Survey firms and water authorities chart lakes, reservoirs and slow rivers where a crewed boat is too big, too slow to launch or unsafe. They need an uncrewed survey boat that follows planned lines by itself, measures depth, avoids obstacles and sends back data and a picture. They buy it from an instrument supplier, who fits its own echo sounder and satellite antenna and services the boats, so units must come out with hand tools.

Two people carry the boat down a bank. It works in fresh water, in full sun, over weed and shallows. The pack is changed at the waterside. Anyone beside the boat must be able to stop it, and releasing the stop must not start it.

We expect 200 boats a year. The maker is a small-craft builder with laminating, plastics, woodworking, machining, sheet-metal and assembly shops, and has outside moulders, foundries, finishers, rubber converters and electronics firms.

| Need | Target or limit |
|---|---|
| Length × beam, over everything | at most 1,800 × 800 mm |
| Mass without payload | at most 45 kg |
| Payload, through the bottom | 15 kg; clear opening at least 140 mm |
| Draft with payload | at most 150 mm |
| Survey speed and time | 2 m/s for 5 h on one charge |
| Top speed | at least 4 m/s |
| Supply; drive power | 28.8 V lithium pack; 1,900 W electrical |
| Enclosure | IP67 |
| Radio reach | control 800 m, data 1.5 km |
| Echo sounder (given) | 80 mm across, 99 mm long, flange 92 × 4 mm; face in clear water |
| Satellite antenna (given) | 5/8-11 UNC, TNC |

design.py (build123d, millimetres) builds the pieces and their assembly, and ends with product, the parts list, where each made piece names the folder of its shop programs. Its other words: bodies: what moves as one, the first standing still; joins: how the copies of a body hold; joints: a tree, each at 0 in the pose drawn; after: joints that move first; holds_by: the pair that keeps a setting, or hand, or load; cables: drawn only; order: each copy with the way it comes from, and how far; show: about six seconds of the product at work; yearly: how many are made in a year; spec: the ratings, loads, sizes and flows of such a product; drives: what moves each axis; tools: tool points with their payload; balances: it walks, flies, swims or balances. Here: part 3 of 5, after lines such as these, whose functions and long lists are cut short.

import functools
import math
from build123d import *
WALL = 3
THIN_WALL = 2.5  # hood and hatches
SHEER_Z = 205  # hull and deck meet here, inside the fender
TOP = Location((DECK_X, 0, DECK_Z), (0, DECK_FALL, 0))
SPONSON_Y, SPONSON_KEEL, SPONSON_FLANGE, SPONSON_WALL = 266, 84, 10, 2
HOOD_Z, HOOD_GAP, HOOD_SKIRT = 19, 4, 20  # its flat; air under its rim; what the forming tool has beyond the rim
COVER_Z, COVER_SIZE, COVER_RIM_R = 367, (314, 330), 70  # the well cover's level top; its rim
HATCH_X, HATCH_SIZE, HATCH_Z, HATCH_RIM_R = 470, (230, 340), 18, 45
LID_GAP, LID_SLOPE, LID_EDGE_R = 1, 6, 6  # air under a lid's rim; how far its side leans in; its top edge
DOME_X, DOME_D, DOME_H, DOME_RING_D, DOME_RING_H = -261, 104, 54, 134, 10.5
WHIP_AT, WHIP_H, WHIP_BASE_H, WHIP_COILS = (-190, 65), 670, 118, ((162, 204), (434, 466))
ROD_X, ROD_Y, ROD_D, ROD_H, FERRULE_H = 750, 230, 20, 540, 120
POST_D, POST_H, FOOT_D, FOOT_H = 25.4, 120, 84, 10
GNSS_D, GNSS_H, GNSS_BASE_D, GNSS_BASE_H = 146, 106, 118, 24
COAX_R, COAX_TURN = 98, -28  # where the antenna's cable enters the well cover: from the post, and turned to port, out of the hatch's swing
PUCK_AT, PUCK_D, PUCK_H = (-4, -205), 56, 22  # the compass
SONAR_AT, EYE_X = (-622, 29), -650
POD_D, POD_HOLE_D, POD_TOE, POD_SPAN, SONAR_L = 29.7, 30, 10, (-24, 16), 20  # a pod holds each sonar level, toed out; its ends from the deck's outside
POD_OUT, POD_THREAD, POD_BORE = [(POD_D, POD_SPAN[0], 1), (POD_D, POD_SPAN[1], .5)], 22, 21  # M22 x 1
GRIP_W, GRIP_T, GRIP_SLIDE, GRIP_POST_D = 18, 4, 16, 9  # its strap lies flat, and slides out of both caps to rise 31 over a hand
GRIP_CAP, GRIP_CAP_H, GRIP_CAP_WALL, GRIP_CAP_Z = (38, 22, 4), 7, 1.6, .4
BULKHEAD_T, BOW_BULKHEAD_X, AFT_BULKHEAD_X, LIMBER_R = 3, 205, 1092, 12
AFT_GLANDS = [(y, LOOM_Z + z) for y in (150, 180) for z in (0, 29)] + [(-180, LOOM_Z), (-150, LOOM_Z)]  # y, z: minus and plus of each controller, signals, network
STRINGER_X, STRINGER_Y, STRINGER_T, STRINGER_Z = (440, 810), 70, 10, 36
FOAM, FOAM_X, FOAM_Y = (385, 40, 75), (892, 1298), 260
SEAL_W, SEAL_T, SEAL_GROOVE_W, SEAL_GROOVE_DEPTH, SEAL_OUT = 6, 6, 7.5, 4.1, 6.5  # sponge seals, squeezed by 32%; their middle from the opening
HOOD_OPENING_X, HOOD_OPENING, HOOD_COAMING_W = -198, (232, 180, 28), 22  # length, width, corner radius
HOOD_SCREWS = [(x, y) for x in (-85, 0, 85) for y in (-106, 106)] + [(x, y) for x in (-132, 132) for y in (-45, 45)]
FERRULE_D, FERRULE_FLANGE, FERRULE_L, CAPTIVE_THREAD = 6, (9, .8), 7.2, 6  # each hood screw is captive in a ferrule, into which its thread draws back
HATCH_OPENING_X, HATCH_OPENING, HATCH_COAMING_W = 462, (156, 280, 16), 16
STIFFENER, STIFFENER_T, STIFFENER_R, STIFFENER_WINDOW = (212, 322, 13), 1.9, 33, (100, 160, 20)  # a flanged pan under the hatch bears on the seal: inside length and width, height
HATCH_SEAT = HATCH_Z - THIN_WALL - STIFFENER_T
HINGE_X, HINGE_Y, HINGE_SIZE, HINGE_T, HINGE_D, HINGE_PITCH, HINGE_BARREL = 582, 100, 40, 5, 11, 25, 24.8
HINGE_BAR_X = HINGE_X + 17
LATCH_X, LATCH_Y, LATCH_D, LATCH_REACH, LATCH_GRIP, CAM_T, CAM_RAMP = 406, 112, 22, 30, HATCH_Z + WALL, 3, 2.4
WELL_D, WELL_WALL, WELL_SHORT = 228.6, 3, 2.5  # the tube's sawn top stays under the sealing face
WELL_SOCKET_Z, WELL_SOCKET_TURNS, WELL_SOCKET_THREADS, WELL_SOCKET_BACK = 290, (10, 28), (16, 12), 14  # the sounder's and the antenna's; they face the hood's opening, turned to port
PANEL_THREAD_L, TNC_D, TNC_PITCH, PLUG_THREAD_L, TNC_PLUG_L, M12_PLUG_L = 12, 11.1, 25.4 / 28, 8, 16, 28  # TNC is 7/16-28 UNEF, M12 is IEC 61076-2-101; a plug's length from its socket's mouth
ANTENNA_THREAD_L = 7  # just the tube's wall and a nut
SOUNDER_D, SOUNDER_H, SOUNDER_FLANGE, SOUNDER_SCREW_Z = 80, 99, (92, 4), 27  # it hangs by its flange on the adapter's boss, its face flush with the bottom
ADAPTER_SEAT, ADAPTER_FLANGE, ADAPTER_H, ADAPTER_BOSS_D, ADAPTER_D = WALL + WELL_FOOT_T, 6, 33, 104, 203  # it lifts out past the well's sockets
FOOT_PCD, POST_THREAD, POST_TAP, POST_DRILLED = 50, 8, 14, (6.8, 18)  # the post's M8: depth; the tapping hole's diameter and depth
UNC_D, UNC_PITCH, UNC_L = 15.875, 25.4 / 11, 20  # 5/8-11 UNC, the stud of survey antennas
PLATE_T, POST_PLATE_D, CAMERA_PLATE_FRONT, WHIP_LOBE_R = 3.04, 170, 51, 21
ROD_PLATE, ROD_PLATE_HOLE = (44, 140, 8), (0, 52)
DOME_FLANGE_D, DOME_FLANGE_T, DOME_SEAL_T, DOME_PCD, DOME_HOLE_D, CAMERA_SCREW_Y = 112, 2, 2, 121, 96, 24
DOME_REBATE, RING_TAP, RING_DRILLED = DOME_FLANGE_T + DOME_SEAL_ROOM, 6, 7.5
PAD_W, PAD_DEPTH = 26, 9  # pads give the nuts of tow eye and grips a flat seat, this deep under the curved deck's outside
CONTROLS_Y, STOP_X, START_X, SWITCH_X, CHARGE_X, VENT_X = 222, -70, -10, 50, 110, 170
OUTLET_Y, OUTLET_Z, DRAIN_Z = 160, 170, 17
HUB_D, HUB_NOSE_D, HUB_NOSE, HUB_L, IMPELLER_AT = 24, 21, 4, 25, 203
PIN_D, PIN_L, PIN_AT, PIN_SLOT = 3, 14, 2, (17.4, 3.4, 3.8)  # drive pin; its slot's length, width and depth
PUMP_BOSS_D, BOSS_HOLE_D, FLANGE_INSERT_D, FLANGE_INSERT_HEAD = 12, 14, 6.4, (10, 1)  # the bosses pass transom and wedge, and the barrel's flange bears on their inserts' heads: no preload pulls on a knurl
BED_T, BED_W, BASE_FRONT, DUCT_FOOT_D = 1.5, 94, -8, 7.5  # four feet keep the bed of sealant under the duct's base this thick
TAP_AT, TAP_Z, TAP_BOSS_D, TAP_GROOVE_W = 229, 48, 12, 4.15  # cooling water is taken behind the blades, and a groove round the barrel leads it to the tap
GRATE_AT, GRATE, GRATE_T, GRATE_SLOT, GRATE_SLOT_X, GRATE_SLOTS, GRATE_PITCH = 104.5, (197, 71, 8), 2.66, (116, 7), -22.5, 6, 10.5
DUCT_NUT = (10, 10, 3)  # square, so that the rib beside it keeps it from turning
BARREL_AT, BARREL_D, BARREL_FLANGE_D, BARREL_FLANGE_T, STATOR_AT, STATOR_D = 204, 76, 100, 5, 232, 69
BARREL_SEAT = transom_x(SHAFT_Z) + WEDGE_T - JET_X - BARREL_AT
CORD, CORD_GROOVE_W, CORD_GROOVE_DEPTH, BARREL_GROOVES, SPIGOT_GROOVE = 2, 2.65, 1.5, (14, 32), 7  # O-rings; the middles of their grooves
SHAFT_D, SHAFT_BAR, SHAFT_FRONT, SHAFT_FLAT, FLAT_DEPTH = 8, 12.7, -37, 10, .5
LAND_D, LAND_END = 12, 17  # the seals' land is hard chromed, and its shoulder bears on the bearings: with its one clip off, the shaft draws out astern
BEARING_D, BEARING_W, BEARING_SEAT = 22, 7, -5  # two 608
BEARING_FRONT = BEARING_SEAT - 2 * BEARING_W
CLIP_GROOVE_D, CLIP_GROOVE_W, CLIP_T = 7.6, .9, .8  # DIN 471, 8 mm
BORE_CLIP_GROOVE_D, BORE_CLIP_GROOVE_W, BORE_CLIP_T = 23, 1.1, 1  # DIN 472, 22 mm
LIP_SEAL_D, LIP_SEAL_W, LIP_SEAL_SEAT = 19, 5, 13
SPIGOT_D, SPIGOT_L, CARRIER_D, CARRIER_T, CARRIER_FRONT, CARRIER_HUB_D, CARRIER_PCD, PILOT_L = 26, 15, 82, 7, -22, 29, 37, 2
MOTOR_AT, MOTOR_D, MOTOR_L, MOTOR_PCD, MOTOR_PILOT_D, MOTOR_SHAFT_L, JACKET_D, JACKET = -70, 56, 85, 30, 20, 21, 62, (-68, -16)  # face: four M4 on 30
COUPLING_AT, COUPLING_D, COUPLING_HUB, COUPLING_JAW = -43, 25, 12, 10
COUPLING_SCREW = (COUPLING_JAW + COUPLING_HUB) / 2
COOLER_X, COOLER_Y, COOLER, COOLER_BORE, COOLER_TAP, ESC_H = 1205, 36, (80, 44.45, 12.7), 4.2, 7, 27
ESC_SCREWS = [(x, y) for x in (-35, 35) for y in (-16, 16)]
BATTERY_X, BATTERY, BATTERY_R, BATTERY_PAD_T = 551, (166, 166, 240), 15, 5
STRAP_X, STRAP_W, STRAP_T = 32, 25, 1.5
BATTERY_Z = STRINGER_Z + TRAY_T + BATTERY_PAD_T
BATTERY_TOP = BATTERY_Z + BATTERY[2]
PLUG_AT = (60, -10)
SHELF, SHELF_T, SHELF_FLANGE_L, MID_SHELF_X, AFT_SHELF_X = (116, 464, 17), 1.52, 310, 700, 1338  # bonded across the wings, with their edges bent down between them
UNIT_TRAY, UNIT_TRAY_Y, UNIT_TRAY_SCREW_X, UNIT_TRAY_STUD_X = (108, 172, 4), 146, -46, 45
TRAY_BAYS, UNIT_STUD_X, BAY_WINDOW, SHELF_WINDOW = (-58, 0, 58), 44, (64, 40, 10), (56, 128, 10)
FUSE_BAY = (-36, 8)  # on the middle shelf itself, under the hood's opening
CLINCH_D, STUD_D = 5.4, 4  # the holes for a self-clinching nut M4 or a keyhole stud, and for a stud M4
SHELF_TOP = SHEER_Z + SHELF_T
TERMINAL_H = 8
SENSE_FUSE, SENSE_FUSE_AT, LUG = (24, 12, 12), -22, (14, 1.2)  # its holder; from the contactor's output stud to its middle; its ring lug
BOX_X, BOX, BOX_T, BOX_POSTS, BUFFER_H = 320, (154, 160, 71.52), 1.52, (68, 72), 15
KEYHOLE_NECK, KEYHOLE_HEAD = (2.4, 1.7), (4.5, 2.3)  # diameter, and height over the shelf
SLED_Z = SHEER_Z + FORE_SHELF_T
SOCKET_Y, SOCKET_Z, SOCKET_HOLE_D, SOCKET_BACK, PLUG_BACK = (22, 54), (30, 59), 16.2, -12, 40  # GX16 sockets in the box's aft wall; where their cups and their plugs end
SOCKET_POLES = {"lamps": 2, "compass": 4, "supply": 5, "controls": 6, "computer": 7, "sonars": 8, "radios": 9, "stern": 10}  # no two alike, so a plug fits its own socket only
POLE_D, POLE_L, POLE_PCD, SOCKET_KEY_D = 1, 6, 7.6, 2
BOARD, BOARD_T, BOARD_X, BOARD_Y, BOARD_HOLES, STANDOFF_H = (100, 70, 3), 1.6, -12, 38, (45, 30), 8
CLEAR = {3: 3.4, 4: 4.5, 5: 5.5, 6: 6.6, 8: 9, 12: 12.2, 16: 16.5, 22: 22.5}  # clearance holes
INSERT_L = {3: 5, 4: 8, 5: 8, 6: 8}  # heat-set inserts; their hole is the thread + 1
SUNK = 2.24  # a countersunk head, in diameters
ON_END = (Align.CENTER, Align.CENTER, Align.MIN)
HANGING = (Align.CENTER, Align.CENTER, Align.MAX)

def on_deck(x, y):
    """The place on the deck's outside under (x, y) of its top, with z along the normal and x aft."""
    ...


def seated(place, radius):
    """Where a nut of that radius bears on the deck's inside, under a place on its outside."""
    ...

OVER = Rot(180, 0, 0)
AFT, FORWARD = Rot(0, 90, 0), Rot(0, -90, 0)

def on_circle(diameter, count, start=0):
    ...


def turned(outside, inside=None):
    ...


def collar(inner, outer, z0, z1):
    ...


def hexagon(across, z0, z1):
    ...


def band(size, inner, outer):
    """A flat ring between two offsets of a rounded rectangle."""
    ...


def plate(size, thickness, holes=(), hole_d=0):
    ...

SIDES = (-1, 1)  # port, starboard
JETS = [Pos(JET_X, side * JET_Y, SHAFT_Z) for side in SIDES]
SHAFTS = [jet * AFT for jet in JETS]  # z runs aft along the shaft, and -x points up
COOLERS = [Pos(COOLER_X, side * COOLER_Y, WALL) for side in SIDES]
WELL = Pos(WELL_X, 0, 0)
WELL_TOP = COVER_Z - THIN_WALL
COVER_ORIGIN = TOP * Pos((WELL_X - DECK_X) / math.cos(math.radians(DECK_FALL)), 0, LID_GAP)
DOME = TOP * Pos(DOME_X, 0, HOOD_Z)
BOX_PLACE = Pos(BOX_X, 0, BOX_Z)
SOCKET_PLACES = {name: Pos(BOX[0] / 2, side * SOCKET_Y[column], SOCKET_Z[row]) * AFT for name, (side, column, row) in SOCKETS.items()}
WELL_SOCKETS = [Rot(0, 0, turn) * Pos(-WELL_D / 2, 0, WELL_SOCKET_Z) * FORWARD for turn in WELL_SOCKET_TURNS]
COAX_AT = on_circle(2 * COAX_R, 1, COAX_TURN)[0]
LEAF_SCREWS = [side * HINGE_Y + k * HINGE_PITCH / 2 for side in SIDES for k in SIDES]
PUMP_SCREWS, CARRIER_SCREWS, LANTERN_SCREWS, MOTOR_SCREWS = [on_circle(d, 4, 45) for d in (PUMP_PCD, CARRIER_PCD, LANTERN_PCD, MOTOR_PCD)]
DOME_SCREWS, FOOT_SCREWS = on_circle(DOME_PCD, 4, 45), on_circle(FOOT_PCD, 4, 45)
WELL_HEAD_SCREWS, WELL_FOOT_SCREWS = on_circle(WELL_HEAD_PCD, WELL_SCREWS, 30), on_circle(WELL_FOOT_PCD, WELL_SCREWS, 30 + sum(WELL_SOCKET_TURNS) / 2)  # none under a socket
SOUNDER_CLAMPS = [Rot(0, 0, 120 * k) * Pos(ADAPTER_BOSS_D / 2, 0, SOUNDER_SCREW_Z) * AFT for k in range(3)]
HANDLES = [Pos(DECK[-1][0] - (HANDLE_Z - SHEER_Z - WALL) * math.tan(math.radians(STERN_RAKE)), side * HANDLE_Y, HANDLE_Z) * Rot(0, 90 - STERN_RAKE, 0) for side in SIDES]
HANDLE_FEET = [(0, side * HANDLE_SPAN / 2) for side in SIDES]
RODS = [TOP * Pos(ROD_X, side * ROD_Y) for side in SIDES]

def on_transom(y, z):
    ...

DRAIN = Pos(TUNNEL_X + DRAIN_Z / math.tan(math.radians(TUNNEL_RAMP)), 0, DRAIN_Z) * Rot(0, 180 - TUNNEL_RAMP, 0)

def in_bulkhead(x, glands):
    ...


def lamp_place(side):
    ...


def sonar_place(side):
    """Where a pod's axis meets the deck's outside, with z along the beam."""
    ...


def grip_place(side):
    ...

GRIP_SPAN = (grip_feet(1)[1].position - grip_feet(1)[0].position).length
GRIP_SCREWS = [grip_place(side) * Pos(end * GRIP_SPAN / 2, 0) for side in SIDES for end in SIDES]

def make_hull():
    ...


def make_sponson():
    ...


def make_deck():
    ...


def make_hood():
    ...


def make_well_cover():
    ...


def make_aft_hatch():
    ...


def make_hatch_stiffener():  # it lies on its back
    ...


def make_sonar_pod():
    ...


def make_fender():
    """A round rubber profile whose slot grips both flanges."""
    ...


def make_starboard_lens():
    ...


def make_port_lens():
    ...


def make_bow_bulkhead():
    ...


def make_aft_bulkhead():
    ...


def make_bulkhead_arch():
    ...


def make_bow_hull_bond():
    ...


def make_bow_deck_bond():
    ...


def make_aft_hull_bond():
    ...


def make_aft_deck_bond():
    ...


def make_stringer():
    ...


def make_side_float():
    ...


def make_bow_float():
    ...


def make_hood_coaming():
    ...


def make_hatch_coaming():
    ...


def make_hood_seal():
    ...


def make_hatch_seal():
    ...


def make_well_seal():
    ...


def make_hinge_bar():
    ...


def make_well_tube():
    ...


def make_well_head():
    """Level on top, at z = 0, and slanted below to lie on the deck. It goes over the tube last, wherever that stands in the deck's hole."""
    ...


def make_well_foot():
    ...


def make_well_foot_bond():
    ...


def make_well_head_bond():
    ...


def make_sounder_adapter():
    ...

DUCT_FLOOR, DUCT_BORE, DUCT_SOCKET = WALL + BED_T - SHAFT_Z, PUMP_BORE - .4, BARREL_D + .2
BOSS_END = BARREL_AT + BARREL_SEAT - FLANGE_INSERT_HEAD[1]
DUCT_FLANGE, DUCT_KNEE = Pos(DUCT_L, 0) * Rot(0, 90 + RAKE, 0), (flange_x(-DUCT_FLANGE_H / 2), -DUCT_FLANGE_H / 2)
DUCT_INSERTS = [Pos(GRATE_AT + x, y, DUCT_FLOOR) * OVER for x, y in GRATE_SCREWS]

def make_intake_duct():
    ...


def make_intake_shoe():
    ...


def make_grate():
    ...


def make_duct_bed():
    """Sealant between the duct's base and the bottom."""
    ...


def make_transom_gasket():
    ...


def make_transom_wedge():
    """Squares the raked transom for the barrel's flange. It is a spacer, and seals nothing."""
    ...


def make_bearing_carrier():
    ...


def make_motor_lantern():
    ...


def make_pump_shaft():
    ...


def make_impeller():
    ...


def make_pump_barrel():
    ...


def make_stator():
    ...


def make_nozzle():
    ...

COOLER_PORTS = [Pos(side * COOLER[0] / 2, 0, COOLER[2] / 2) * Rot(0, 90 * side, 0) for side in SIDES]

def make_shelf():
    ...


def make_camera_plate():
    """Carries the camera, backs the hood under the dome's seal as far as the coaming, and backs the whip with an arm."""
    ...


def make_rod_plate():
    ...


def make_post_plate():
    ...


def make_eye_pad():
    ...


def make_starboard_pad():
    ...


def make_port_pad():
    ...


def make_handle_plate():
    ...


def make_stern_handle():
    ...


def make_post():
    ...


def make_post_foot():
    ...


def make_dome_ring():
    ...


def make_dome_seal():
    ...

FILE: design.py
# ---------------------------------------------------------------- standard parts
@functools.cache
def make_screw(standard, d, length):
    """A socket screw: ISO4762 cap, ISO7380 button, ISO10642 countersunk or ISO4026 set screw."""
    shank = [(.8 * d, -length), (d, .1 * d - length)]
    cap, button = {3: 5.5, 4: 7, 5: 8.5, 6: 10, 8: 13}[d], {3: 5.7, 4: 7.6, 5: 9.5, 6: 10.5, 8: 14}[d]
    head = {"ISO4762": [(d, 0), (cap, 0), (cap, d, .1 * d)], "ISO7380": [(d, 0), (button, 0), (button, .09 * d), (.8 * button, .35 * d), (.45 * button, .55 * d)],
            "ISO10642": [(d, -.62 * d), (SUNK * d, 0)], "ISO4026": [(d, 0)]}[standard]
    key = {"ISO4762": {3: 2.5, 4: 3, 5: 4, 6: 5}, "ISO4026": {4: 2, 6: 3}}.get(standard, {3: 2, 4: 2.5, 5: 3, 6: 4, 8: 5})[d]
    with BuildPart() as screw:
        add(turned(shank + head))
        add(hexagon(key, head[-1][1] - .42 * d, head[-1][1]), mode=Mode.SUBTRACT)
    return screw.part


@functools.cache
def make_nut(d, across, height, ring=0):
    with BuildPart() as nut:
        add(hexagon(across, 0, height))
        if ring:
            Cylinder(.46 * across, height + ring, align=ON_END)
        Hole(d / 2)
    return nut.part


def make_lock_nut(d):  # ISO10511
    return make_nut(d, *{4: (7, 3.2, 1.8), 5: (8, 4.7, 1.5), 6: (10, 5.2, 1.8), 8: (13, 6.8, 2.4)}[d])


def make_square_nut():
    return plate((*DUCT_NUT[:2], .5), DUCT_NUT[2], [(0, 0)], 3)


PANEL_NUTS = {12: (15, 3), 16: (20, 4), 22: (26, 4)}  # across flats, height


def make_panel_nut(d):
    return make_nut(d, *PANEL_NUTS[d])


@functools.cache
def make_insert(d):
    return collar(d, d + 1, -INSERT_L[d], 0)


def make_flange_insert():
    return turned([(FLANGE_INSERT_D, -INSERT_L[5]), (FLANGE_INSERT_D, 0), (FLANGE_INSERT_HEAD[0], 0), FLANGE_INSERT_HEAD], [(5, -INSERT_L[5]), (5, FLANGE_INSERT_HEAD[1])])


def make_hood_ferrule():
    """Its flange lies on the hood, z = 0."""
    room = CAPTIVE_THREAD + .5 - FERRULE_L
    return turned([(FERRULE_D, -FERRULE_L, .3), (FERRULE_D, 0), (FERRULE_FLANGE[0], 0), FERRULE_FLANGE], [(4.1, -FERRULE_L), (4.1, room), (3.2, room), (3.2, FERRULE_FLANGE[1])])


def make_hood_screw():
    neck = FERRULE_L + FERRULE_FLANGE[1]
    with BuildPart() as screw:
        add(make_screw("ISO7380", 4, neck + CAPTIVE_THREAD))
        add(collar(3, 5, -neck, 0), mode=Mode.SUBTRACT)
    return screw.part


def make_standoff():
    return collar(3, 4.2, 0, STANDOFF_H)


def make_clinch_nut():
    return turned([(CLINCH_D, -.9), (CLINCH_D, 0), (7.9, 0), (7.9, 2)], [(4, -.9), (4, 2)])


def make_stud(length):
    """Self-clinching, M4; its head is flush with the sheet's far face."""
    return turned([(4, 0), (4, length, .45)])


def make_keyhole_stud():
    return turned([(CLINCH_D, -SHELF_T), (CLINCH_D, 0), (KEYHOLE_NECK[0], 0), KEYHOLE_NECK, (KEYHOLE_HEAD[0], KEYHOLE_NECK[1]), KEYHOLE_HEAD])


def make_drive_pin():
    return turned([(PIN_D, 0, .3), (PIN_D, PIN_L, .3)])


def make_o_ring(bore):
    with BuildPart() as o_ring:
        Torus((bore + CORD) / 2, CORD / 2)
    return o_ring.part


def make_inner_ring():
    return collar(SHAFT_D, 12.5, 0, BEARING_W)


def make_outer_ring():
    return turned([(BEARING_D, 0, .3), (BEARING_D, BEARING_W, .3)], [(12.9, 0), (12.9, BEARING_W)])


def make_shaft_clip():
    with BuildPart() as clip:
        with BuildSketch():
            with Locations((0, .3)):
                Circle(5)
            with Locations((0, -4.6)):
                RectangleRounded(6.6, 3.6, .8)
            Circle(CLIP_GROOVE_D / 2, mode=Mode.SUBTRACT)
            Rectangle(1.8, 10, align=(Align.CENTER, Align.MAX), mode=Mode.SUBTRACT)
            with Locations((-2.1, -5.2), (2.1, -5.2)):
                Circle(.6, mode=Mode.SUBTRACT)
        extrude(amount=CLIP_T)
    return clip.part


def make_bore_clip():
    with BuildPart() as clip:
        with BuildSketch():
            Circle(BORE_CLIP_GROOVE_D / 2)
            with Locations((0, -.5)):
                Circle(9.5, mode=Mode.SUBTRACT)
            with Locations((-4.5, -8.2), (4.5, -8.2)):
                Circle(2)
                Circle(1, mode=Mode.SUBTRACT)
            Rectangle(5.1, 15, align=(Align.CENTER, Align.MAX), mode=Mode.SUBTRACT)
        extrude(amount=BORE_CLIP_T)
    return clip.part


def make_lip_seal():
    """The open side, with the lip, faces +z."""
    with BuildPart() as seal:
        add(turned([(LIP_SEAL_D, 0, .4), (LIP_SEAL_D, LIP_SEAL_W, .4)], [(LAND_D + 2, 0), (LAND_D + 2, 1.2), (LAND_D, LIP_SEAL_W - 1.5), (LAND_D + 2, LIP_SEAL_W - .4), (LAND_D + 2, LIP_SEAL_W)]))
        add(collar(LAND_D + 3.4, LIP_SEAL_D - 2, 2, LIP_SEAL_W), mode=Mode.SUBTRACT)
    return seal.part

def make_hose_barb():
    with BuildPart() as barb:
        add(turned([(5, -4.5), (5, 1), (4, 1), (4, 8), (4.8, 8), (4, 13), (4.8, 13), (3.8, 18)]))
        add(hexagon(8, 0, 4))
        Hole(1.25)
    return barb.part


def panel_fitting(d, depth, head, bore=0, across=0):
    """A fitting through a wall whose outside is z = 0: a barrel of diameter d, and a head of (diameter, z) corners."""
    with BuildPart() as fitting:
        add(turned([(d, -depth, .8), (d, 0), *head]))
        if across:
            add(hexagon(across, 0, 4))
        if bore:
            Hole(bore / 2)
    return fitting.part


def make_gland():
    return panel_fitting(16, 9, [(16, 8), (19, 8), (19, 22, 3)], bore=10, across=19)


def pole_spots(name):
    """From six poles on, one stands in the middle."""
    middle = SOCKET_POLES[name] > 5
    count = SOCKET_POLES[name] - middle
    return on_circle(POLE_PCD, count, 180 / count) + [(0, 0)] * middle


def box_socket(name):
    """GX16. Its flange bears on the wall's inside, z = 0."""
    with BuildPart() as socket:
        add(turned([(9, SOCKET_BACK), (9, -7.5), (16, -7.5), (16, -2.5), (19, -2.5), (19, 0), (16, 0), (16, 11.5, .4)]))
        add(turned([(13.2, 1), (13.2, 11.5)]), mode=Mode.SUBTRACT)
        with Locations(*pole_spots(name)):
            Cylinder(POLE_D / 2, 1 + POLE_L, align=ON_END)
        with Locations((6.6, 0)):
            Cylinder(SOCKET_KEY_D / 2, 11, align=ON_END)
    return socket.part


def box_plug(name):
    """GX16, as it sits in its socket; its ring is drawn as one with it"""
    with BuildPart() as plug_body:
        add(turned([(12.9, 1), (12.9, 4.5), (19, 4.5), (19, 15), (17, 15), (17, PLUG_BACK - 11), (11, PLUG_BACK - 8), (11, PLUG_BACK)]))
        add(collar(12.9, 16, 4.5, 12.5), mode=Mode.SUBTRACT)
        with Locations(*pole_spots(name)):
            Hole(POLE_D / 2 + .02, 2 + POLE_L)
        with Locations((6.6, 0)):
            Hole(SOCKET_KEY_D / 2 + .1, 12.5)
    return plug_body.part


def make_sounder_socket():
    """M12, mounted from behind: its flange and its moulded lead lie on the dry side of the well, z = 0, and its nut and its mouth inside."""
    with BuildPart() as socket:
        add(panel_fitting(WELL_SOCKET_THREADS[0], PANEL_THREAD_L, [(16, WELL_SOCKET_BACK, 3)], across=19))
        with Locations((0, 0, -PANEL_THREAD_L)):
            Hole(6, PLUG_THREAD_L)
    return socket.part


def m12_plug():
    """Its socket's mouth is z = 0; pins aren't drawn, and the ring is drawn as one with it"""
    return turned([(12, -PLUG_THREAD_L, .5), (12, 1), (15, 1), (15, 10), (13, 10), (13, M12_PLUG_L - 8), (7, M12_PLUG_L)])


def tnc_fitting(d, depth, head, across=0):
    """A fitting whose barrel ends in a TNC socket."""
    with BuildPart() as fitting:
        add(panel_fitting(d, depth, head, across=across))
        add(turned([(TNC_D, -tnc_mouth(depth), .5), (TNC_D, -depth)]))
    return fitting.part


def tnc_mouth(depth):
    return depth + PLUG_THREAD_L + 1


def make_antenna_socket():
    return tnc_fitting(WELL_SOCKET_THREADS[1], ANTENNA_THREAD_L, [(12, WELL_SOCKET_BACK, 2)], across=17)


def tnc_plug():
    """Its socket's mouth is z = 0."""
    with BuildPart() as plug_body:
        add(turned([(15, -PLUG_THREAD_L, .5), (15, 5, 1), (8, 5), (8, TNC_PLUG_L)]))
        Cylinder(TNC_D / 2, PLUG_THREAD_L, align=HANGING, mode=Mode.SUBTRACT)
    return plug_body.part


# ---------------------------------------------------------------- bought units
def make_motor_stator():
    """The face is z = 0 and the case lies toward -z; the jacket's two nipples point up."""
    with BuildPart() as case:
        add(turned([(MOTOR_D, -MOTOR_L, 2), (MOTOR_D, JACKET[0]), (JACKET_D, JACKET[0], 1), (JACKET_D, JACKET[1], 1), (MOTOR_D, JACKET[1]), (MOTOR_D, 0, 1), (MOTOR_PILOT_D - .04, 0), (MOTOR_PILOT_D - .04, 2, .3)]))
        add(turned([(SHAFT_D + .06, 3 - MOTOR_L), (SHAFT_D + .06, 10 - MOTOR_L), (31, 10 - MOTOR_L), (31, -10), (SHAFT_D + .06, -10), (SHAFT_D + .06, 2)]), mode=Mode.SUBTRACT)
        add([Pos(0, 0, z) * FORWARD * collar(2.5, 4.8, JACKET_D / 2 - 1, JACKET_D / 2 + 12) for z in JACKET_NIPPLES])
        add([Pos(x, 0, -MOTOR_L) * turned([(5, -5), (5, 0)]) for x in PHASES])
        with Locations(*MOTOR_SCREWS):
            Hole(2, 7)
    return case.part


def make_motor_rotor():
    with BuildPart() as rotor:
        add(turned([(SHAFT_D, 3.1 - MOTOR_L), (SHAFT_D, 10.1 - MOTOR_L), (30, 10.1 - MOTOR_L), (30, -10.1), (SHAFT_D, -10.1), (SHAFT_D, MOTOR_SHAFT_L, .5)]))
        with Locations((FLAT_DEPTH - SHAFT_D / 2, 0, MOTOR_SHAFT_L)):
            Box(SHAFT_D, SHAFT_D, SHAFT_FLAT, align=(Align.MAX, Align.CENTER, Align.MAX), mode=Mode.SUBTRACT)
    return rotor.part


JACKET_NIPPLES, PHASES = (JACKET[0] + 8, JACKET[1] - 8), (-10, 0, 10)


def coupling_jaws(start):
    with BuildSketch() as jaws:
        Circle(COUPLING_D / 2)
        Circle(6, mode=Mode.SUBTRACT)
        with PolarLocations(0, 2, start, rotate=True):
            wedges = Polygon((0, 0), (20, -10), (20, 10), align=None, mode=Mode.PRIVATE)
        add(wedges, mode=Mode.INTERSECT)
    return jaws.sketch


def coupling_hub(way):
    """The coupling's middle is z = 0; the hub lies toward way, and its jaws reach back."""
    with BuildPart() as hub:
        with Locations((0, 0, way * COUPLING_SCREW)):
            Cylinder(COUPLING_D / 2, COUPLING_HUB)
        extrude(Pos(0, 0, way * COUPLING_JAW / 2) * coupling_jaws(45 * way), amount=COUPLING_JAW - 1, dir=(0, 0, -way))
        Hole(SHAFT_D / 2 + .01)
        with Locations(Pos(-COUPLING_D / 2, 0, way * COUPLING_SCREW) * FORWARD):
            Hole(2, COUPLING_D / 2 - 1)
    return hub.part


def make_coupling_spider():
    with BuildPart() as spider:
        with BuildSketch():
            Circle(COUPLING_D / 2 - .2)
            for way in SIDES:
                add(coupling_jaws(45 * way), mode=Mode.SUBTRACT)
        extrude(amount=COUPLING_JAW / 2, both=True)
    return spider.part


def make_motor_controller():
    with BuildPart() as esc:
        add(plate((*COOLER[:2], 3), 3, ESC_SCREWS, CLEAR[3]))
        add(plate((60, 40, 3), ESC_H))
        with Locations(*[(x, y, ESC_H) for x, y in ESC_TERMINALS]):
            Cylinder(4, 4, align=ON_END)
    return esc.part


ESC_TERMINALS, ESC_PHASES = ((-20, 0), (0, 0), (20, 0)), (22, 15, 8)  # minus, plus, signal; heights of the motor's leads


def make_battery():
    with BuildPart() as pack:
        add(plate((*BATTERY[:2], BATTERY_R), BATTERY[2]))
        chamfer(pack.edges().group_by(Axis.Z)[0] + pack.edges().group_by(Axis.Z)[-1], 4)
        with Locations((*PLUG_AT, BATTERY[2])):
            Box(22, 42, 8, align=ON_END)
            Box(16, 36, 16, mode=Mode.SUBTRACT)
        with BuildSketch(Plane.YZ):  # carrying handle
            with Locations((0, BATTERY[2])):
                RectangleRounded(130, 64, 16)
                RectangleRounded(110, 44, 8, mode=Mode.SUBTRACT)
        extrude(amount=10, both=True)
    return pack.part


def make_battery_plug():
    with BuildPart() as plug_body:
        Box(16.06, 36.06, 16)  # tight in its socket
        with Locations((0, 0, 8)):
            Box(20, 40, 14, align=ON_END)
    return plug_body.part


def make_battery_strap():
    size = (BATTERY[1], BATTERY_TOP - STRINGER_Z, 3)
    with BuildPart() as strap:
        extrude(Plane.YZ * band(size, 0, STRAP_T), amount=STRAP_W / 2, both=True)
        with Locations((0, 0, size[1] / 2 + STRAP_T)):
            Box(STRAP_W + 6, 40, 8, align=ON_END)  # cam buckle
    return strap.part


def shelf_unit(width, height, terminals, terminal_d, round_body=False):
    """A unit with its terminals on top. Each stands on a carrier whose two ears fit a shelf's bay, drawn as one with it"""
    with BuildPart() as unit:
        add(plate((2 * UNIT_STUD_X + 12, 20, 5), 3, [(side * UNIT_STUD_X, 0) for side in SIDES], CLEAR[4]))
        add(turned([(width, 0), (width, height, 2)]) if round_body else plate((74, width, 4), height))
        with Locations(*[(x, y, height) for x, y in terminals]):
            Cylinder(terminal_d / 2, TERMINAL_H, align=ON_END)
    return unit.part


UNITS = {  # width, height, terminals, their diameter
    "Control radio": (52, 22, [(-24, 0), (24, 0)], 9), "Satellite receiver": (56, 24, [(-24, 0), (24, 0)], 9), "Data computer": (56, 24, [(-24, -10), (-24, 14), (4, -14), (24, 4)], 12),
    "Fuse holder": (36, 24, [(-22, 0), (22, -11), (22, 0), (22, 11)], 8), "Contactor": (56, 48, [(-16, 4), (16, -12), (18, 6), (-6, 20)], 8),
    "Bus bar": (40, 14, [(-28, 0), (-14, 10), (0, -8), (24, -10), (24, 10)], 8), "Charge diode": (40, 20, [(-22, 0), (22, 0)], 8),
    "Data radio": (56, 28, [(-24, 0), (24, 0)], 9), "Network switch": (56, 24, [(-24, 0), (12, -18), (12, 18)], 12), "Video radio": (56, 28, [(-24, 0), (24, 0)], 9)}
TRAY_UNITS = [("Control radio", "Satellite receiver", "Data computer"), ("Contactor", "Bus bar", "Charge diode"), ("Data radio", "Network switch", "Video radio")]
SHELVES = [Pos(x, 0, SHELF_TOP) for x in (MID_SHELF_X, AFT_SHELF_X)]
UNIT_TRAYS = [*[SHELVES[0] * Pos(0, side * UNIT_TRAY_Y) for side in SIDES], SHELVES[1]]
UNIT_PLACES = {name: tray * Pos(0, y, SHELF_T) for tray, names in zip(UNIT_TRAYS, TRAY_UNITS) for name, y in zip(names, TRAY_BAYS)}
UNIT_PLACES["Fuse holder"] = SHELVES[0] * Pos(*FUSE_BAY) * Rot(0, 0, 90)


def make_unit(name):
    return shelf_unit(*UNITS[name], round_body=name == "Contactor")


def make_sense_fuse():
    """Its ring lug sits on the contactor's output stud, so no thin wire lies ahead of the fuse."""
    with BuildPart() as holder:
        with BuildSketch():
            SlotCenterPoint((SENSE_FUSE_AT / 2, 0), (0, 0), LUG[0])
            Circle(UNITS["Contactor"][3] / 2, mode=Mode.SUBTRACT)
        extrude(amount=LUG[1])
        add(Pos(SENSE_FUSE_AT, 0) * plate((*SENSE_FUSE[:2], 3), SENSE_FUSE[2]))
    return holder.part


def make_rubber_mount():
    with BuildPart() as mount:
        add(turned([(15, 0), (15, BUFFER_H), (4, BUFFER_H), (4, BUFFER_H + 10)]))
        Hole(2, 5)
    return mount.part


def make_box_pillar():
    return make_nut(4, 7, BOX[2] - BOX_T)


def make_leak_probe():
    with BuildPart() as probe:
        add(plate((20, 30, 3), 8))
        with Locations((0, 0, 8)):
            Cylinder(3.5, 6, align=ON_END)
    return probe.part


def make_sounder():
    flange, top = SOUNDER_FLANGE[0], ADAPTER_H + SOUNDER_FLANGE[1]
    return turned([(SOUNDER_D, 0, .5), (SOUNDER_D, ADAPTER_H), (flange, ADAPTER_H), (flange, top, .5), (SOUNDER_D, top), (SOUNDER_D, SOUNDER_H - 16, 6), (20, SOUNDER_H - 16), (20, SOUNDER_H, 2)])


def make_dome():
    centre = DOME_H - DOME_D / 2
    with BuildPart() as dome:
        for d, mode in ((DOME_D, Mode.ADD), (DOME_D - 4, Mode.SUBTRACT)):
            with BuildSketch(Plane.XZ):
                with BuildLine():
                    Polyline((0, centre + d / 2), (0, 0), *[(DOME_FLANGE_D / 2, 0), (DOME_FLANGE_D / 2, DOME_FLANGE_T)] * (d == DOME_D) or [(d / 2, 0)], (d / 2, centre))
                    RadiusArc((d / 2, centre), (0, centre + d / 2), -d / 2)
                make_face()
            revolve(axis=Axis.Z, mode=mode)
    return dome.part


def make_camera():
    with BuildPart() as camera:
        add(turned([(15, -PLUG_THREAD_L), (15, 0), (60, 0), (60, 10, 3), (34, 10), (30, 18)]))
        Cylinder(6, PLUG_THREAD_L, align=HANGING, mode=Mode.SUBTRACT)  # M12 socket
        with Locations((0, 0, 28)):
            Sphere(20)
            with Locations(FORWARD):
                Cylinder(9, 25, align=ON_END)
        with Locations(*[(0, side * CAMERA_SCREW_Y) for side in SIDES]):
            Hole(1.5, 6)
    return camera.part


def make_whip_base():
    return tnc_fitting(16, PANEL_THREAD_L, [(26, 0), (26, 8, 2), (16, 14), (16, 60), (13, 64), (13, WHIP_BASE_H, 2)])


def make_whip():
    steps = [(4, WHIP_BASE_H)]
    for (z0, z1), after in zip(WHIP_COILS, (4, 3)):
        steps += [(4, z0), (12, z0 + 5), (12, z1 - 5), (after, z1)]
    return turned([*steps, (3, WHIP_H - 10), (6, WHIP_H - 10), (6, WHIP_H, 1)])


def make_rod_socket():  # N-type bulkhead socket, 5/8-24 UNEF
    return panel_fitting(16, 20, [(16, 15, .8)], across=21)


def make_rod_ferrule():
    with BuildPart() as ferrule:
        add(turned([(22, 0, 1), (22, 18), (ROD_D, 20), (ROD_D, FERRULE_H - 42), (24, FERRULE_H - 38), (24, FERRULE_H - 4, 2)]))
        Hole(8, 12)
    return ferrule.part


def make_rod_tube():
    return collar(ROD_D - 4, ROD_D, FERRULE_H - 4, ROD_H - 26)


def make_rod_cap():
    return turned([(ROD_D + 1, ROD_H - 26), (ROD_D + 1, ROD_H - 4, 3)])


def make_antenna_base():
    with BuildPart() as base:
        add(turned([(GNSS_BASE_D - 12, 0), (GNSS_BASE_D - 4, 5), (GNSS_BASE_D, GNSS_BASE_H)]))
        add(Pos(0, 0, 11) * AFT * turned([(13, 40), (13, GNSS_BASE_D / 2 + 14, 1)]))  # TNC socket with its plug
        Hole(UNC_D / 2, UNC_L + 2)
    return base.part


def make_antenna_radome():
    r, z = GNSS_D / 2, GNSS_BASE_H
    with BuildPart() as radome:
        with BuildSketch(Plane.XZ):
            with BuildLine():
                Polyline((0, GNSS_H), (0, z), (r - 6, z))
                Spline((r - 6, z), (r, z + 14), (r - 5, z + 36), (r - 16, z + 54), (r - 26, z + 72), (r - 46, GNSS_H - 2), (0, GNSS_H), tangents=((1, 1), (-1, 0)))
            make_face()
        revolve(axis=Axis.Z)
    return radome.part


def make_coax_socket():  # TNC bulkhead socket with its plug
    return panel_fitting(12, 14, [(12, 6), (15, 6), (15, 18, 1), (8, 18), (8, 24)], across=15)


def make_compass():
    return panel_fitting(16, 16, [(PUCK_D - 2, 0), (PUCK_D, 3), (PUCK_D, PUCK_H - 10), (PUCK_D - 6, PUCK_H - 4), (PUCK_D - 20, PUCK_H)])


def make_sonar():
    return panel_fitting(POD_THREAD, SONAR_L, [(27, 0), (27, 3, 1)])


def make_lamp():
    return panel_fitting(12, 14, [(15, 0), (15, 1), (9, 3)])


def make_stop_button():
    return panel_fitting(22, 32, [(29, 0), (29, 6), (18, 6), (18, 12), (36, 12), (36, 18), (26, 22)])


def make_push_button():
    return panel_fitting(22, 30, [(26, 0), (26, 3, 1), (17, 3), (17, 4)])


def make_charge_socket():
    return panel_fitting(22, 24, [(29, 0), (29, 3), (26, 3), (26, 13, 2)])


def make_vent():
    return panel_fitting(16, 10, [(20, 4), (20, 9, 2)], across=21)


def make_outlet():
    with BuildPart() as outlet:
        add(panel_fitting(12, 10, [(18, 0), (18, 3, 1)], bore=3))
        add(collar(3, 4.8, -24, -10))
    return outlet.part


def make_drain_plug():
    return panel_fitting(16, 10, [(24, 0), (24, 3), (14, 3), (14, 9, 1)])


def make_tow_eye():
    with BuildPart() as eye:
        add(turned([(6, -20, .6), (6, 0), (15, 0), (15, 2), (9, 6)]))
        with Locations(Pos(0, 0, 13) * Rot(90, 0, 0)):
            Torus(8.5, 2.5)
    return eye.part


def make_side_grip():
    """The strap, lying on the deck's bulge. Each end has a slot that rides on its cap's post."""
    post, tip = GRIP_SPAN / 2, GRIP_SPAN / 2 + GRIP_SLIDE + GRIP_POST_D
    with BuildPart() as grip:
        with BuildSketch(Plane.XZ):
            with BuildLine():
                for z in (0, GRIP_T):
                    ThreePointArc((-tip, z - 1), (0, z + 3.2), (tip, z - 1))
                for side in SIDES:
                    Line((side * tip, -1), (side * tip, GRIP_T - 1))
            make_face()
        extrude(amount=GRIP_W / 2, both=True)
        with BuildSketch(), Locations(*[(side * (post + GRIP_SLIDE / 2), 0) for side in SIDES]):
            SlotCenterToCenter(GRIP_SLIDE, GRIP_POST_D + .5)
        extrude(amount=2 * GRIP_T, both=True, mode=Mode.SUBTRACT)
    return grip.part


def make_grip_cap():
    """It stands on its post, and is open toward the strap, at -x."""
    (length, width, r), front = GRIP_CAP, -GRIP_POST_D
    with BuildPart() as cap:
        with Locations((front + length / 2, 0, 1)):
            add(plate(GRIP_CAP, GRIP_CAP_H - 1))
        chamfer(cap.edges().group_by(Axis.Z)[-1], 1)
        with Locations((front + length / 2 - GRIP_CAP_WALL - r, 0)):
            add(plate((length + 2 * r, width - 2 * GRIP_CAP_WALL, 1), GRIP_CAP_H - GRIP_CAP_WALL), mode=Mode.SUBTRACT)
        Cylinder(GRIP_POST_D / 2, GRIP_CAP_H, align=ON_END)
        Hole(CLEAR[5] / 2)
    return cap.part


def hinge_leaf(side, y0, y1):
    """A leaf of the friction hinge, flat on z = 0, with its knuckle from y0 to y1."""
    inner = HINGE_D / 2 + .3
    with BuildPart() as leaf:
        with Locations((side * (HINGE_SIZE / 2 + inner) / 2, 0)):
            add(plate((HINGE_SIZE / 2 - inner, HINGE_SIZE, 2), HINGE_T))
        with Locations((side * 4, (y0 + y1) / 2, 0)):
            Box(8, y1 - y0, HINGE_T, align=ON_END)
        with Locations(Pos(0, (y0 + y1) / 2, HINGE_D / 2) * Rot(90, 0, 0)):
            Cylinder(HINGE_D / 2, y1 - y0)
        with Locations(Pos(0, 0, HINGE_D / 2) * Rot(90, 0, 0)):
            Cylinder(2.5 + .02 * (side < 0), HINGE_SIZE, mode=Mode.ADD if side > 0 else Mode.SUBTRACT)
        with Locations(*[(side * HINGE_PITCH / 2, k * HINGE_PITCH / 2, HINGE_T) for k in SIDES]):
            CounterSinkHole(2.15, SUNK * 2, counter_sink_angle=90)
    return leaf.part


def make_latch_body():
    with BuildPart() as body:
        add(panel_fitting(LATCH_D, LATCH_GRIP - .1, [(29, 0), (29, 2, 1)], bore=12.1))
        add(turned([(18.1, -1), (18.1, 2)]), mode=Mode.SUBTRACT)
    return body.part


def make_latch_spindle():
    with BuildPart() as spindle:
        add(turned([(12, -LATCH_GRIP), (12, -1), (18, -1), (18, 2, .5)]))
        with Locations((0, 0, 2)):
            Box(14, 2, 4, mode=Mode.SUBTRACT)  # coin slot
        with Locations(Pos(0, 0, -LATCH_GRIP) * OVER):
            Box(7, 7, CAM_T - .2, align=ON_END)
            Hole(2, 8)
    return spindle.part


def make_latch_cam():
    with BuildPart() as cam:
        with BuildSketch():
            with Locations((8 - (LATCH_REACH + 8) / 2, 0)):
                RectangleRounded(LATCH_REACH + 8, 15, 5)
            Rectangle(7.04, 7.04, mode=Mode.SUBTRACT)
        extrude(amount=CAM_T)
        with BuildSketch(Plane.YZ.offset(-9)):  # ramps, which draw the hatch down on its seal
            Rectangle(20, 4 * CAM_T)
            Polygon((-8, -1), (8, -1), (8, CAM_T - CAM_RAMP), (2.5, CAM_T), (-2.5, CAM_T), (-8, CAM_T - CAM_RAMP), align=None, mode=Mode.SUBTRACT)
        extrude(amount=-LATCH_REACH, mode=Mode.SUBTRACT)
    return cam.part


WASHERS = {4: (4.3, 9, .8), 5: (5.3, 10, 1), 6: (6.4, 12, 1.6)}  # ISO 7089: bore, outside, thickness
PENNY_WASHERS = {5: (5.3, 20, 1.2), 6: (6.4, 20, 1.5)}


def make_washer(d, sizes=WASHERS):
    return collar(*sizes[d][:2], 0, sizes[d][2])


# ---------------------------------------------------------------- assembly
def along(z, spots=((0, 0),), turn=Pos()):
    """Places on both jets, z aft of the duct's head."""
    return [shaft * Pos(*p, z) * turn for shaft in SHAFTS for p in spots]


def spread(place, spots, z=0, turn=Pos()):
    return [place * Pos(*p, z) * turn for p in spots]


def behind(places, wall):
    return [place * Pos(0, 0, -wall) * OVER for place in places]


HATCH = TOP * Pos(HATCH_X, 0, LID_GAP)
HINGES = [TOP * Pos(HINGE_X, side * HINGE_Y, HATCH_Z) for side in SIDES]
LATCHES = [TOP * Pos(LATCH_X, side * LATCH_Y, HATCH_Z) for side in SIDES]
LEAF_PLACES = {side: [TOP * Pos(HINGE_X + side * HINGE_PITCH / 2, y, HATCH_Z) for y in LEAF_SCREWS] for side in SIDES}
STRINGERS = [Plane.XZ.offset(-side * STRINGER_Y - STRINGER_T / 2).location for side in SIDES]
GRATES = [jet * Pos(GRATE_AT, 0, DUCT_FLOOR) * OVER for jet in JETS]
TAPS = [jet * Pos(TAP_AT, 0, TAP_Z) for jet in JETS]
COOLER_BARBS = [cooler * port for cooler in COOLERS for port in COOLER_PORTS]
OUTLETS = [on_transom(side * OUTLET_Y, OUTLET_Z) for side in SIDES]
AFT_GLAND_PLACES = in_bulkhead(AFT_BULKHEAD_X, AFT_GLANDS)
BULKHEAD_DRAIN = in_bulkhead(AFT_BULKHEAD_X, [(0, DRAIN_Z)])[0]
BOX_SOCKETS, SLED = {name: BOX_PLACE * place for name, place in SOCKET_PLACES.items()}, Pos(BOX_X, 0, SLED_Z)
SOUNDER_SOCKET, ANTENNA_SOCKET = [WELL * place for place in WELL_SOCKETS]
WELL_NUTS = [WELL * place * Pos(0, 0, math.sqrt((WELL_D / 2 - WELL_WALL) ** 2 - (PANEL_NUTS[d][0] / 2) ** 2) - WELL_D / 2) * OVER for place, d in zip(WELL_SOCKETS, WELL_SOCKET_THREADS)]
BATTERY_PLACE, TRAY_PLACE = Pos(BATTERY_X, 0, BATTERY_Z), Pos(BATTERY_X, 0, STRINGER_Z)
POST_FOOT = WELL * Pos(0, 0, COVER_Z)
ANTENNA = POST_FOOT * Pos(0, 0, FOOT_H + POST_H) * Rot(0, 0, COAX_TURN)
COAX, WHIP = POST_FOOT * Pos(*COAX_AT), TOP * Pos(*WHIP_AT, HOOD_Z)
SOUNDER_PLUG, CAMERA_PLUG = behind([SOUNDER_SOCKET], PANEL_THREAD_L) + behind([DOME], THIN_WALL + PLUG_THREAD_L)
ANTENNA_PLUG, WHIP_PLUG = behind([ANTENNA_SOCKET], tnc_mouth(ANTENNA_THREAD_L)) + behind([WHIP], tnc_mouth(PANEL_THREAD_L))
OUTPUT_AT = (*UNITS["Contactor"][2][1], UNITS["Contactor"][1])
OUTPUT_STUD = UNIT_PLACES["Contactor"] * Pos(*OUTPUT_AT)
STOP, START, SWITCH, CHARGE, VENT = [on_deck(x, CONTROLS_Y) for x in (STOP_X, START_X, SWITCH_X, CHARGE_X, VENT_X)]
COMPASS, EYE = on_deck(*PUCK_AT), on_deck(EYE_X, 0)
PODS, LAMPS = [sonar_place(side) for side in SIDES], [lamp_place(side) for side in SIDES]
SONARS = [pod * Pos(0, 0, POD_SPAN[1]) for pod in PODS]
M22_FITTINGS, M16_FITTINGS = [STOP, START, SWITCH, CHARGE], [VENT, COMPASS, *RODS]
EYE_SEAT, *GRIP_SEATS = behind([EYE, *GRIP_SCREWS], PAD_DEPTH)
GRIP_CAPS = [place * Pos(0, 0, GRIP_CAP_Z) * Rot(0, 0, turn) for place, turn in zip(GRIP_SCREWS, (180, 0) * 2)]
UNIT_EARS = [p * Pos(side * UNIT_STUD_X, 0) for p in UNIT_PLACES.values() for side in SIDES]

if __name__ == "__main__":
    sponson, duct, wedge, carrier, lantern, shaft = make_sponson(), make_intake_duct(), make_transom_wedge(), make_bearing_carrier(), make_motor_lantern(), make_pump_shaft()
    impeller, barrel, vanes, nozzle, grate, stringer = make_impeller(), make_pump_barrel(), make_stator(), make_nozzle(), make_grate(), make_stringer()
    case, rotor, gland, barb, shelf, grip = make_motor_stator(), make_motor_rotor(), make_gland(), make_hose_barb(), make_shelf(), make_side_grip()
    assembly = Compound(children=[
        Pos() * make_hull(),  # Hull-1
        *[Pos(0, side * SPONSON_Y) * sponson for side in SIDES],  # Sponson
        Pos() * make_deck(),  # Deck-1
        Pos() * make_fender(),  # Fender-1
        Plane.YZ.offset(BOW_BULKHEAD_X).location * make_bow_bulkhead(),  # Bow bulkhead-1
        Plane.YZ.offset(AFT_BULKHEAD_X).location * make_aft_bulkhead(),  # Aft bulkhead-1
        Plane.YZ.offset(AFT_BULKHEAD_X + BULKHEAD_T).location * make_bulkhead_arch(),  # Bulkhead arch-1
        Pos() * make_bow_hull_bond(),  # Bow hull bond-1
        Pos() * make_bow_deck_bond(),  # Bow deck bond-1
        Pos() * make_aft_hull_bond(),  # Aft hull bond-1
        Pos() * make_aft_deck_bond(),  # Aft deck bond-1
        *[p * stringer for p in STRINGERS],  # Stringer
        Pos() * make_bow_float(),  # Bow float-1
        *[Pos(x, side * FOAM_Y, SHEER_Z) * make_side_float() for side in SIDES for x in FOAM_X],  # Side float
        *[p * gland for p in AFT_GLAND_PLACES],  # Bulkhead gland
        *[p * make_panel_nut(16) for p in behind(AFT_GLAND_PLACES, BULKHEAD_T)],  # Bulkhead gland nut
        *[p * make_outlet() for p in OUTLETS],  # Cooling outlet
        *[p * make_panel_nut(12) for p in behind(OUTLETS, WALL)],  # Outlet nut
        *[p * make_drain_plug() for p in (DRAIN, BULKHEAD_DRAIN)],  # Drain plug
        *[p * make_panel_nut(16) for p in behind([DRAIN], WALL) + behind([BULKHEAD_DRAIN], BULKHEAD_T)],  # Drain nut
        # the well, its sounder and the antenna over it
        WELL * make_well_tube(),  # Well tube-1
        WELL * Pos(0, 0, WALL) * make_well_foot(),  # Well foot-1
        WELL * Pos(0, 0, WELL_TOP) * make_well_head(),  # Well head-1
        WELL * Pos(0, 0, WALL) * make_well_foot_bond(),  # Well foot bond-1
        WELL * Pos(0, 0, WELL_TOP) * make_well_head_bond(),  # Well head bond-1
        WELL * Pos(0, 0, WELL_TOP - SEAL_GROOVE_DEPTH) * make_well_seal(),  # Well seal-1
        *[p * make_insert(6) for p in spread(WELL, WELL_FOOT_SCREWS, ADAPTER_SEAT) + spread(WELL, WELL_HEAD_SCREWS, WELL_TOP)],  # Well insert
        SOUNDER_SOCKET * make_sounder_socket(),  # Sounder socket-1
        WELL_NUTS[0] * make_panel_nut(16),  # Sounder socket nut-1
        SOUNDER_PLUG * m12_plug(),  # Sounder plug-1
        ANTENNA_SOCKET * make_antenna_socket(),  # Antenna socket-1
        WELL_NUTS[1] * make_panel_nut(12),  # Antenna socket nut-1
        ANTENNA_PLUG * tnc_plug(),  # Antenna plug-1
        WELL * make_sounder_adapter(),  # Sounder adapter-1
        WELL * make_sounder(),  # Echo sounder-1
        *[WELL * p * make_screw("ISO4026", 6, 12) for p in SOUNDER_CLAMPS],  # Sounder set screw
        *[p * make_washer(6) for p in spread(WELL, WELL_FOOT_SCREWS, ADAPTER_SEAT + ADAPTER_FLANGE)],  # Adapter washer
        *[p * make_screw("ISO4762", 6, 16) for p in spread(WELL, WELL_FOOT_SCREWS, ADAPTER_SEAT + ADAPTER_FLANGE + WASHERS[6][2])],  # Adapter screw
        COVER_ORIGIN * make_well_cover(),  # Well cover-1
        *[p * make_washer(6) for p in spread(POST_FOOT, WELL_HEAD_SCREWS)],  # Cover washer
        *[p * make_screw("ISO7380", 6, 12) for p in spread(POST_FOOT, WELL_HEAD_SCREWS, WASHERS[6][2])],  # Cover screw
        POST_FOOT * make_post_foot(),  # Post foot-1
        POST_FOOT * Pos(0, 0, -THIN_WALL - PLATE_T) * make_post_plate(),  # Post plate-1
        *[p * make_screw("ISO7380", 5, 25) for p in spread(POST_FOOT, FOOT_SCREWS, FOOT_H)],  # Foot screw
        *[p * make_lock_nut(5) for p in behind(spread(POST_FOOT, FOOT_SCREWS), THIN_WALL + PLATE_T)],  # Foot nut
        POST_FOOT * Pos(0, 0, FOOT_H) * make_post(),  # Post-1
        POST_FOOT * OVER * make_screw("ISO10642", POST_THREAD, 20),  # Post screw-1
        ANTENNA * make_antenna_base(),  # Antenna base-1
        ANTENNA * make_antenna_radome(),  # Antenna radome-1
        COAX * make_coax_socket(),  # Coax socket-1
        behind([COAX], THIN_WALL)[0] * make_panel_nut(12),  # Coax nut-1
        # the hood
        TOP * Pos(HOOD_OPENING_X, 0) * make_hood_coaming(),  # Hood coaming-1
        TOP * Pos(HOOD_OPENING_X, 0, HOOD_Z - THIN_WALL - SEAL_GROOVE_DEPTH) * make_hood_seal(),  # Hood seal-1
        *[p * make_insert(4) for p in spread(TOP * Pos(HOOD_OPENING_X, 0), HOOD_SCREWS, HOOD_Z - FERRULE_L)],  # Hood insert
        TOP * make_hood(),  # Hood-1
        *[p * make_hood_ferrule() for p in spread(TOP * Pos(HOOD_OPENING_X, 0), HOOD_SCREWS, HOOD_Z)],  # Hood ferrule

        *[p * make_hood_screw() for p in spread(TOP * Pos(HOOD_OPENING_X, 0), HOOD_SCREWS, HOOD_Z + FERRULE_FLANGE[1])],  # Hood screw
        DOME * make_dome_seal(),  # Dome seal-1
        DOME * Pos(0, 0, DOME_REBATE - DOME_FLANGE_T) * make_dome(),  # Dome-1
        DOME * make_dome_ring(),  # Dome ring-1
        *[p * make_screw("ISO7380", 3, 12) for p in behind(spread(DOME, DOME_SCREWS), THIN_WALL + PLATE_T)],  # Dome screw
        DOME * Pos(0, 0, -THIN_WALL - PLATE_T) * make_camera_plate(),  # Camera plate-1
        DOME * Pos(0, 0, -THIN_WALL) * make_camera(),  # Camera-1
        *[p * make_screw("ISO7380", 3, 8) for p in behind([DOME * Pos(0, side * CAMERA_SCREW_Y) for side in SIDES], THIN_WALL + PLATE_T)],  # Camera screw
        WHIP * make_whip_base(),  # Whip base-1
        WHIP * make_whip(),  # Whip-1
        behind([WHIP], THIN_WALL + PLATE_T)[0] * make_panel_nut(16),  # Whip nut-1
        CAMERA_PLUG * m12_plug(),  # Camera plug-1
        WHIP_PLUG * tnc_plug(),  # Whip plug-1
        # the aft hatch
        TOP * Pos(HATCH_OPENING_X, 0) * make_hatch_coaming(),  # Hatch coaming-1
        TOP * Pos(HATCH_OPENING_X, 0, HATCH_SEAT - SEAL_GROOVE_DEPTH) * make_hatch_seal(),  # Hatch seal-1
        TOP * Pos(HINGE_BAR_X, 0) * make_hinge_bar(),  # Hinge bar-1
        *[p * make_insert(4) for p in LEAF_PLACES[1]],  # Hinge insert
        HATCH * make_aft_hatch(),  # Aft hatch-1
        TOP * Pos(HATCH_X, 0, HATCH_Z - THIN_WALL) * OVER * make_hatch_stiffener(),  # Hatch stiffener-1
        *[p * hinge_leaf(1, -HINGE_SIZE / 2, HINGE_BARREL - HINGE_SIZE / 2) for p in HINGES],  # Fixed leaf
        *[p * hinge_leaf(-1, HINGE_BARREL - HINGE_SIZE / 2 + .2, HINGE_SIZE / 2) for p in HINGES],  # Moving leaf
        *[p * Pos(0, 0, HINGE_T) * make_screw("ISO10642", 4, 12) for p in LEAF_PLACES[1]],  # Hinge screw
        *[p * Pos(0, 0, HINGE_T) * make_screw("ISO10642", 4, 16) for p in LEAF_PLACES[-1]],  # Hatch screw
        *[p * Rot(0, 0, 30) * make_lock_nut(4) for p in behind(LEAF_PLACES[-1], THIN_WALL + STIFFENER_T)],  # Hatch nut
        *[p * make_latch_body() for p in LATCHES],  # Latch body
        *[p * make_latch_spindle() for p in LATCHES],  # Latch spindle
        *[p * Pos(0, 0, -LATCH_GRIP - CAM_T) * make_latch_cam() for p in LATCHES],  # Latch cam
        *[p * make_washer(4) for p in behind(LATCHES, LATCH_GRIP + CAM_T)],  # Cam washer
        *[p * make_screw("ISO7380", 4, 8) for p in behind(LATCHES, LATCH_GRIP + CAM_T + WASHERS[4][2])],  # Cam screw
        *[p * make_panel_nut(22) for p in behind(LATCHES, THIN_WALL + STIFFENER_T)],  # Latch nut
        # deck fittings
        LAMPS[0] * make_port_lens(),  # Port lens-1
        LAMPS[1] * make_starboard_lens(),  # Starboard lens-1
        *[p * make_lamp() for p in LAMPS],  # Bow lamp
        *[seated(p, 8.5) * make_panel_nut(12) for p in LAMPS],  # Lamp nut
        *[p * make_sonar_pod() for p in PODS],  # Sonar pod
        *[p * make_sonar() for p in SONARS],  # Obstacle sonar
        STOP * make_stop_button(),  # Stop button-1
        START * make_push_button(),  # Start button-1
        SWITCH * make_push_button(),  # Main switch-1
        CHARGE * make_charge_socket(),  # Charge socket-1
        *[seated(p, 15) * make_panel_nut(22) for p in M22_FITTINGS],  # Deck nut M22
        VENT * make_vent(),  # Vent-1
        COMPASS * make_compass(),  # Compass-1
        *[p * make_rod_socket() for p in RODS],  # Rod socket
        *[p * Rot(0, 0, 90 + 90 * side) * Pos(0, -ROD_PLATE_HOLE[1]) * make_rod_plate() for side, p in zip(SIDES, behind(RODS, WALL))],  # Rod plate
        *[p * make_panel_nut(16) for p in [seated(VENT, 11.6), seated(COMPASS, 11.6), *behind(RODS, WALL + PLATE_T)]],  # Deck nut M16
        *[p * Pos(0, 0, 4) * make_rod_ferrule() for p in RODS],  # Rod ferrule
        *[p * Pos(0, 0, 4) * make_rod_tube() for p in RODS],  # Rod antenna
        *[p * Pos(0, 0, 4) * make_rod_cap() for p in RODS],  # Rod cap
        EYE * make_tow_eye(),  # Tow eye-1
        EYE * make_eye_pad(),  # Eye pad-1
        EYE_SEAT * make_washer(6, PENNY_WASHERS),  # Eye washer-1
        EYE_SEAT * Pos(0, 0, PENNY_WASHERS[6][2]) * make_lock_nut(6),  # Eye nut-1
        *[grip_place(side) * grip for side in SIDES],  # Side grip
        *[p * make_grip_cap() for p in GRIP_CAPS],  # Grip cap
        grip_place(-1) * make_port_pad(),  # Port pad-1
        grip_place(1) * make_starboard_pad(),  # Starboard pad-1
        *[p * Pos(0, 0, GRIP_CAP_H) * make_screw("ISO7380", 5, 25) for p in GRIP_CAPS],  # Grip screw
        *[p * make_washer(5, PENNY_WASHERS) for p in GRIP_SEATS],  # Grip washer
        *[p * Pos(0, 0, PENNY_WASHERS[5][2]) * make_lock_nut(5) for p in GRIP_SEATS],  # Grip nut
        *[p * Pos(0, 0, PLATE_T) * make_stern_handle() for p in HANDLES],  # Stern handle
        *[p * make_handle_plate() for p in behind(HANDLES, WALL) + HANDLES],  # Handle plate
        *[p * make_screw("ISO4762", 5, 16) for handle in HANDLES for p in behind(spread(handle, HANDLE_FEET), WALL + PLATE_T)],  # Handle screw
        # the two jets
        *[p * duct for p in JETS],  # Intake duct
        *[p * make_intake_shoe() for p in JETS],  # Intake shoe
        *[jet * p * make_insert(3) for jet in JETS for p in DUCT_INSERTS],  # Base insert
        *[p * make_insert(4) for p in along(0, CARRIER_SCREWS, OVER)],  # Head insert
        *[p * make_flange_insert() for p in along(BOSS_END, PUMP_SCREWS)],  # Flange insert
        *[p * make_insert(5) for p in TAPS],  # Tap insert
        *[jet * DUCT_FLANGE * make_transom_gasket() for jet in JETS],  # Transom gasket
        *[jet * Pos(0, 0, DUCT_FLOOR - BED_T) * make_duct_bed() for jet in JETS],  # Duct bed
        *[p * wedge for p in along(BARREL_AT + BARREL_SEAT, turn=Rot(0, 180, 0))],  # Transom wedge
        *[p * carrier for p in SHAFTS],  # Bearing carrier
        *[p * make_o_ring(23) for p in along(SPIGOT_GROOVE)],  # Carrier O-ring
        *[p * make_lip_seal() for k in (1, 2) for p in along(LIP_SEAL_SEAT - k * LIP_SEAL_W)],  # Lip seal
        *[p * make_outer_ring() for k in (1, 2) for p in along(BEARING_SEAT - k * BEARING_W)],  # Bearing outer ring
        *[p * make_inner_ring() for k in (1, 2) for p in along(BEARING_SEAT - k * BEARING_W)],  # Bearing inner ring
        *[p * make_shaft_clip() for p in along(BEARING_FRONT - CLIP_T)],  # Shaft clip
        *[p * make_bore_clip() for p in along(BEARING_FRONT - BORE_CLIP_T)],  # Bore clip
        *[p * make_screw("ISO4762", 4, 16) for p in along(-CARRIER_T - PILOT_L, CARRIER_SCREWS, OVER)],  # Carrier screw
        *[p * shaft for p in SHAFTS],  # Pump shaft
        *[p * make_drive_pin() for p in along(IMPELLER_AT + PIN_AT, [(-PIN_L / 2, 0)], AFT)],  # Drive pin
        *[p * impeller for p in along(IMPELLER_AT)],  # Impeller
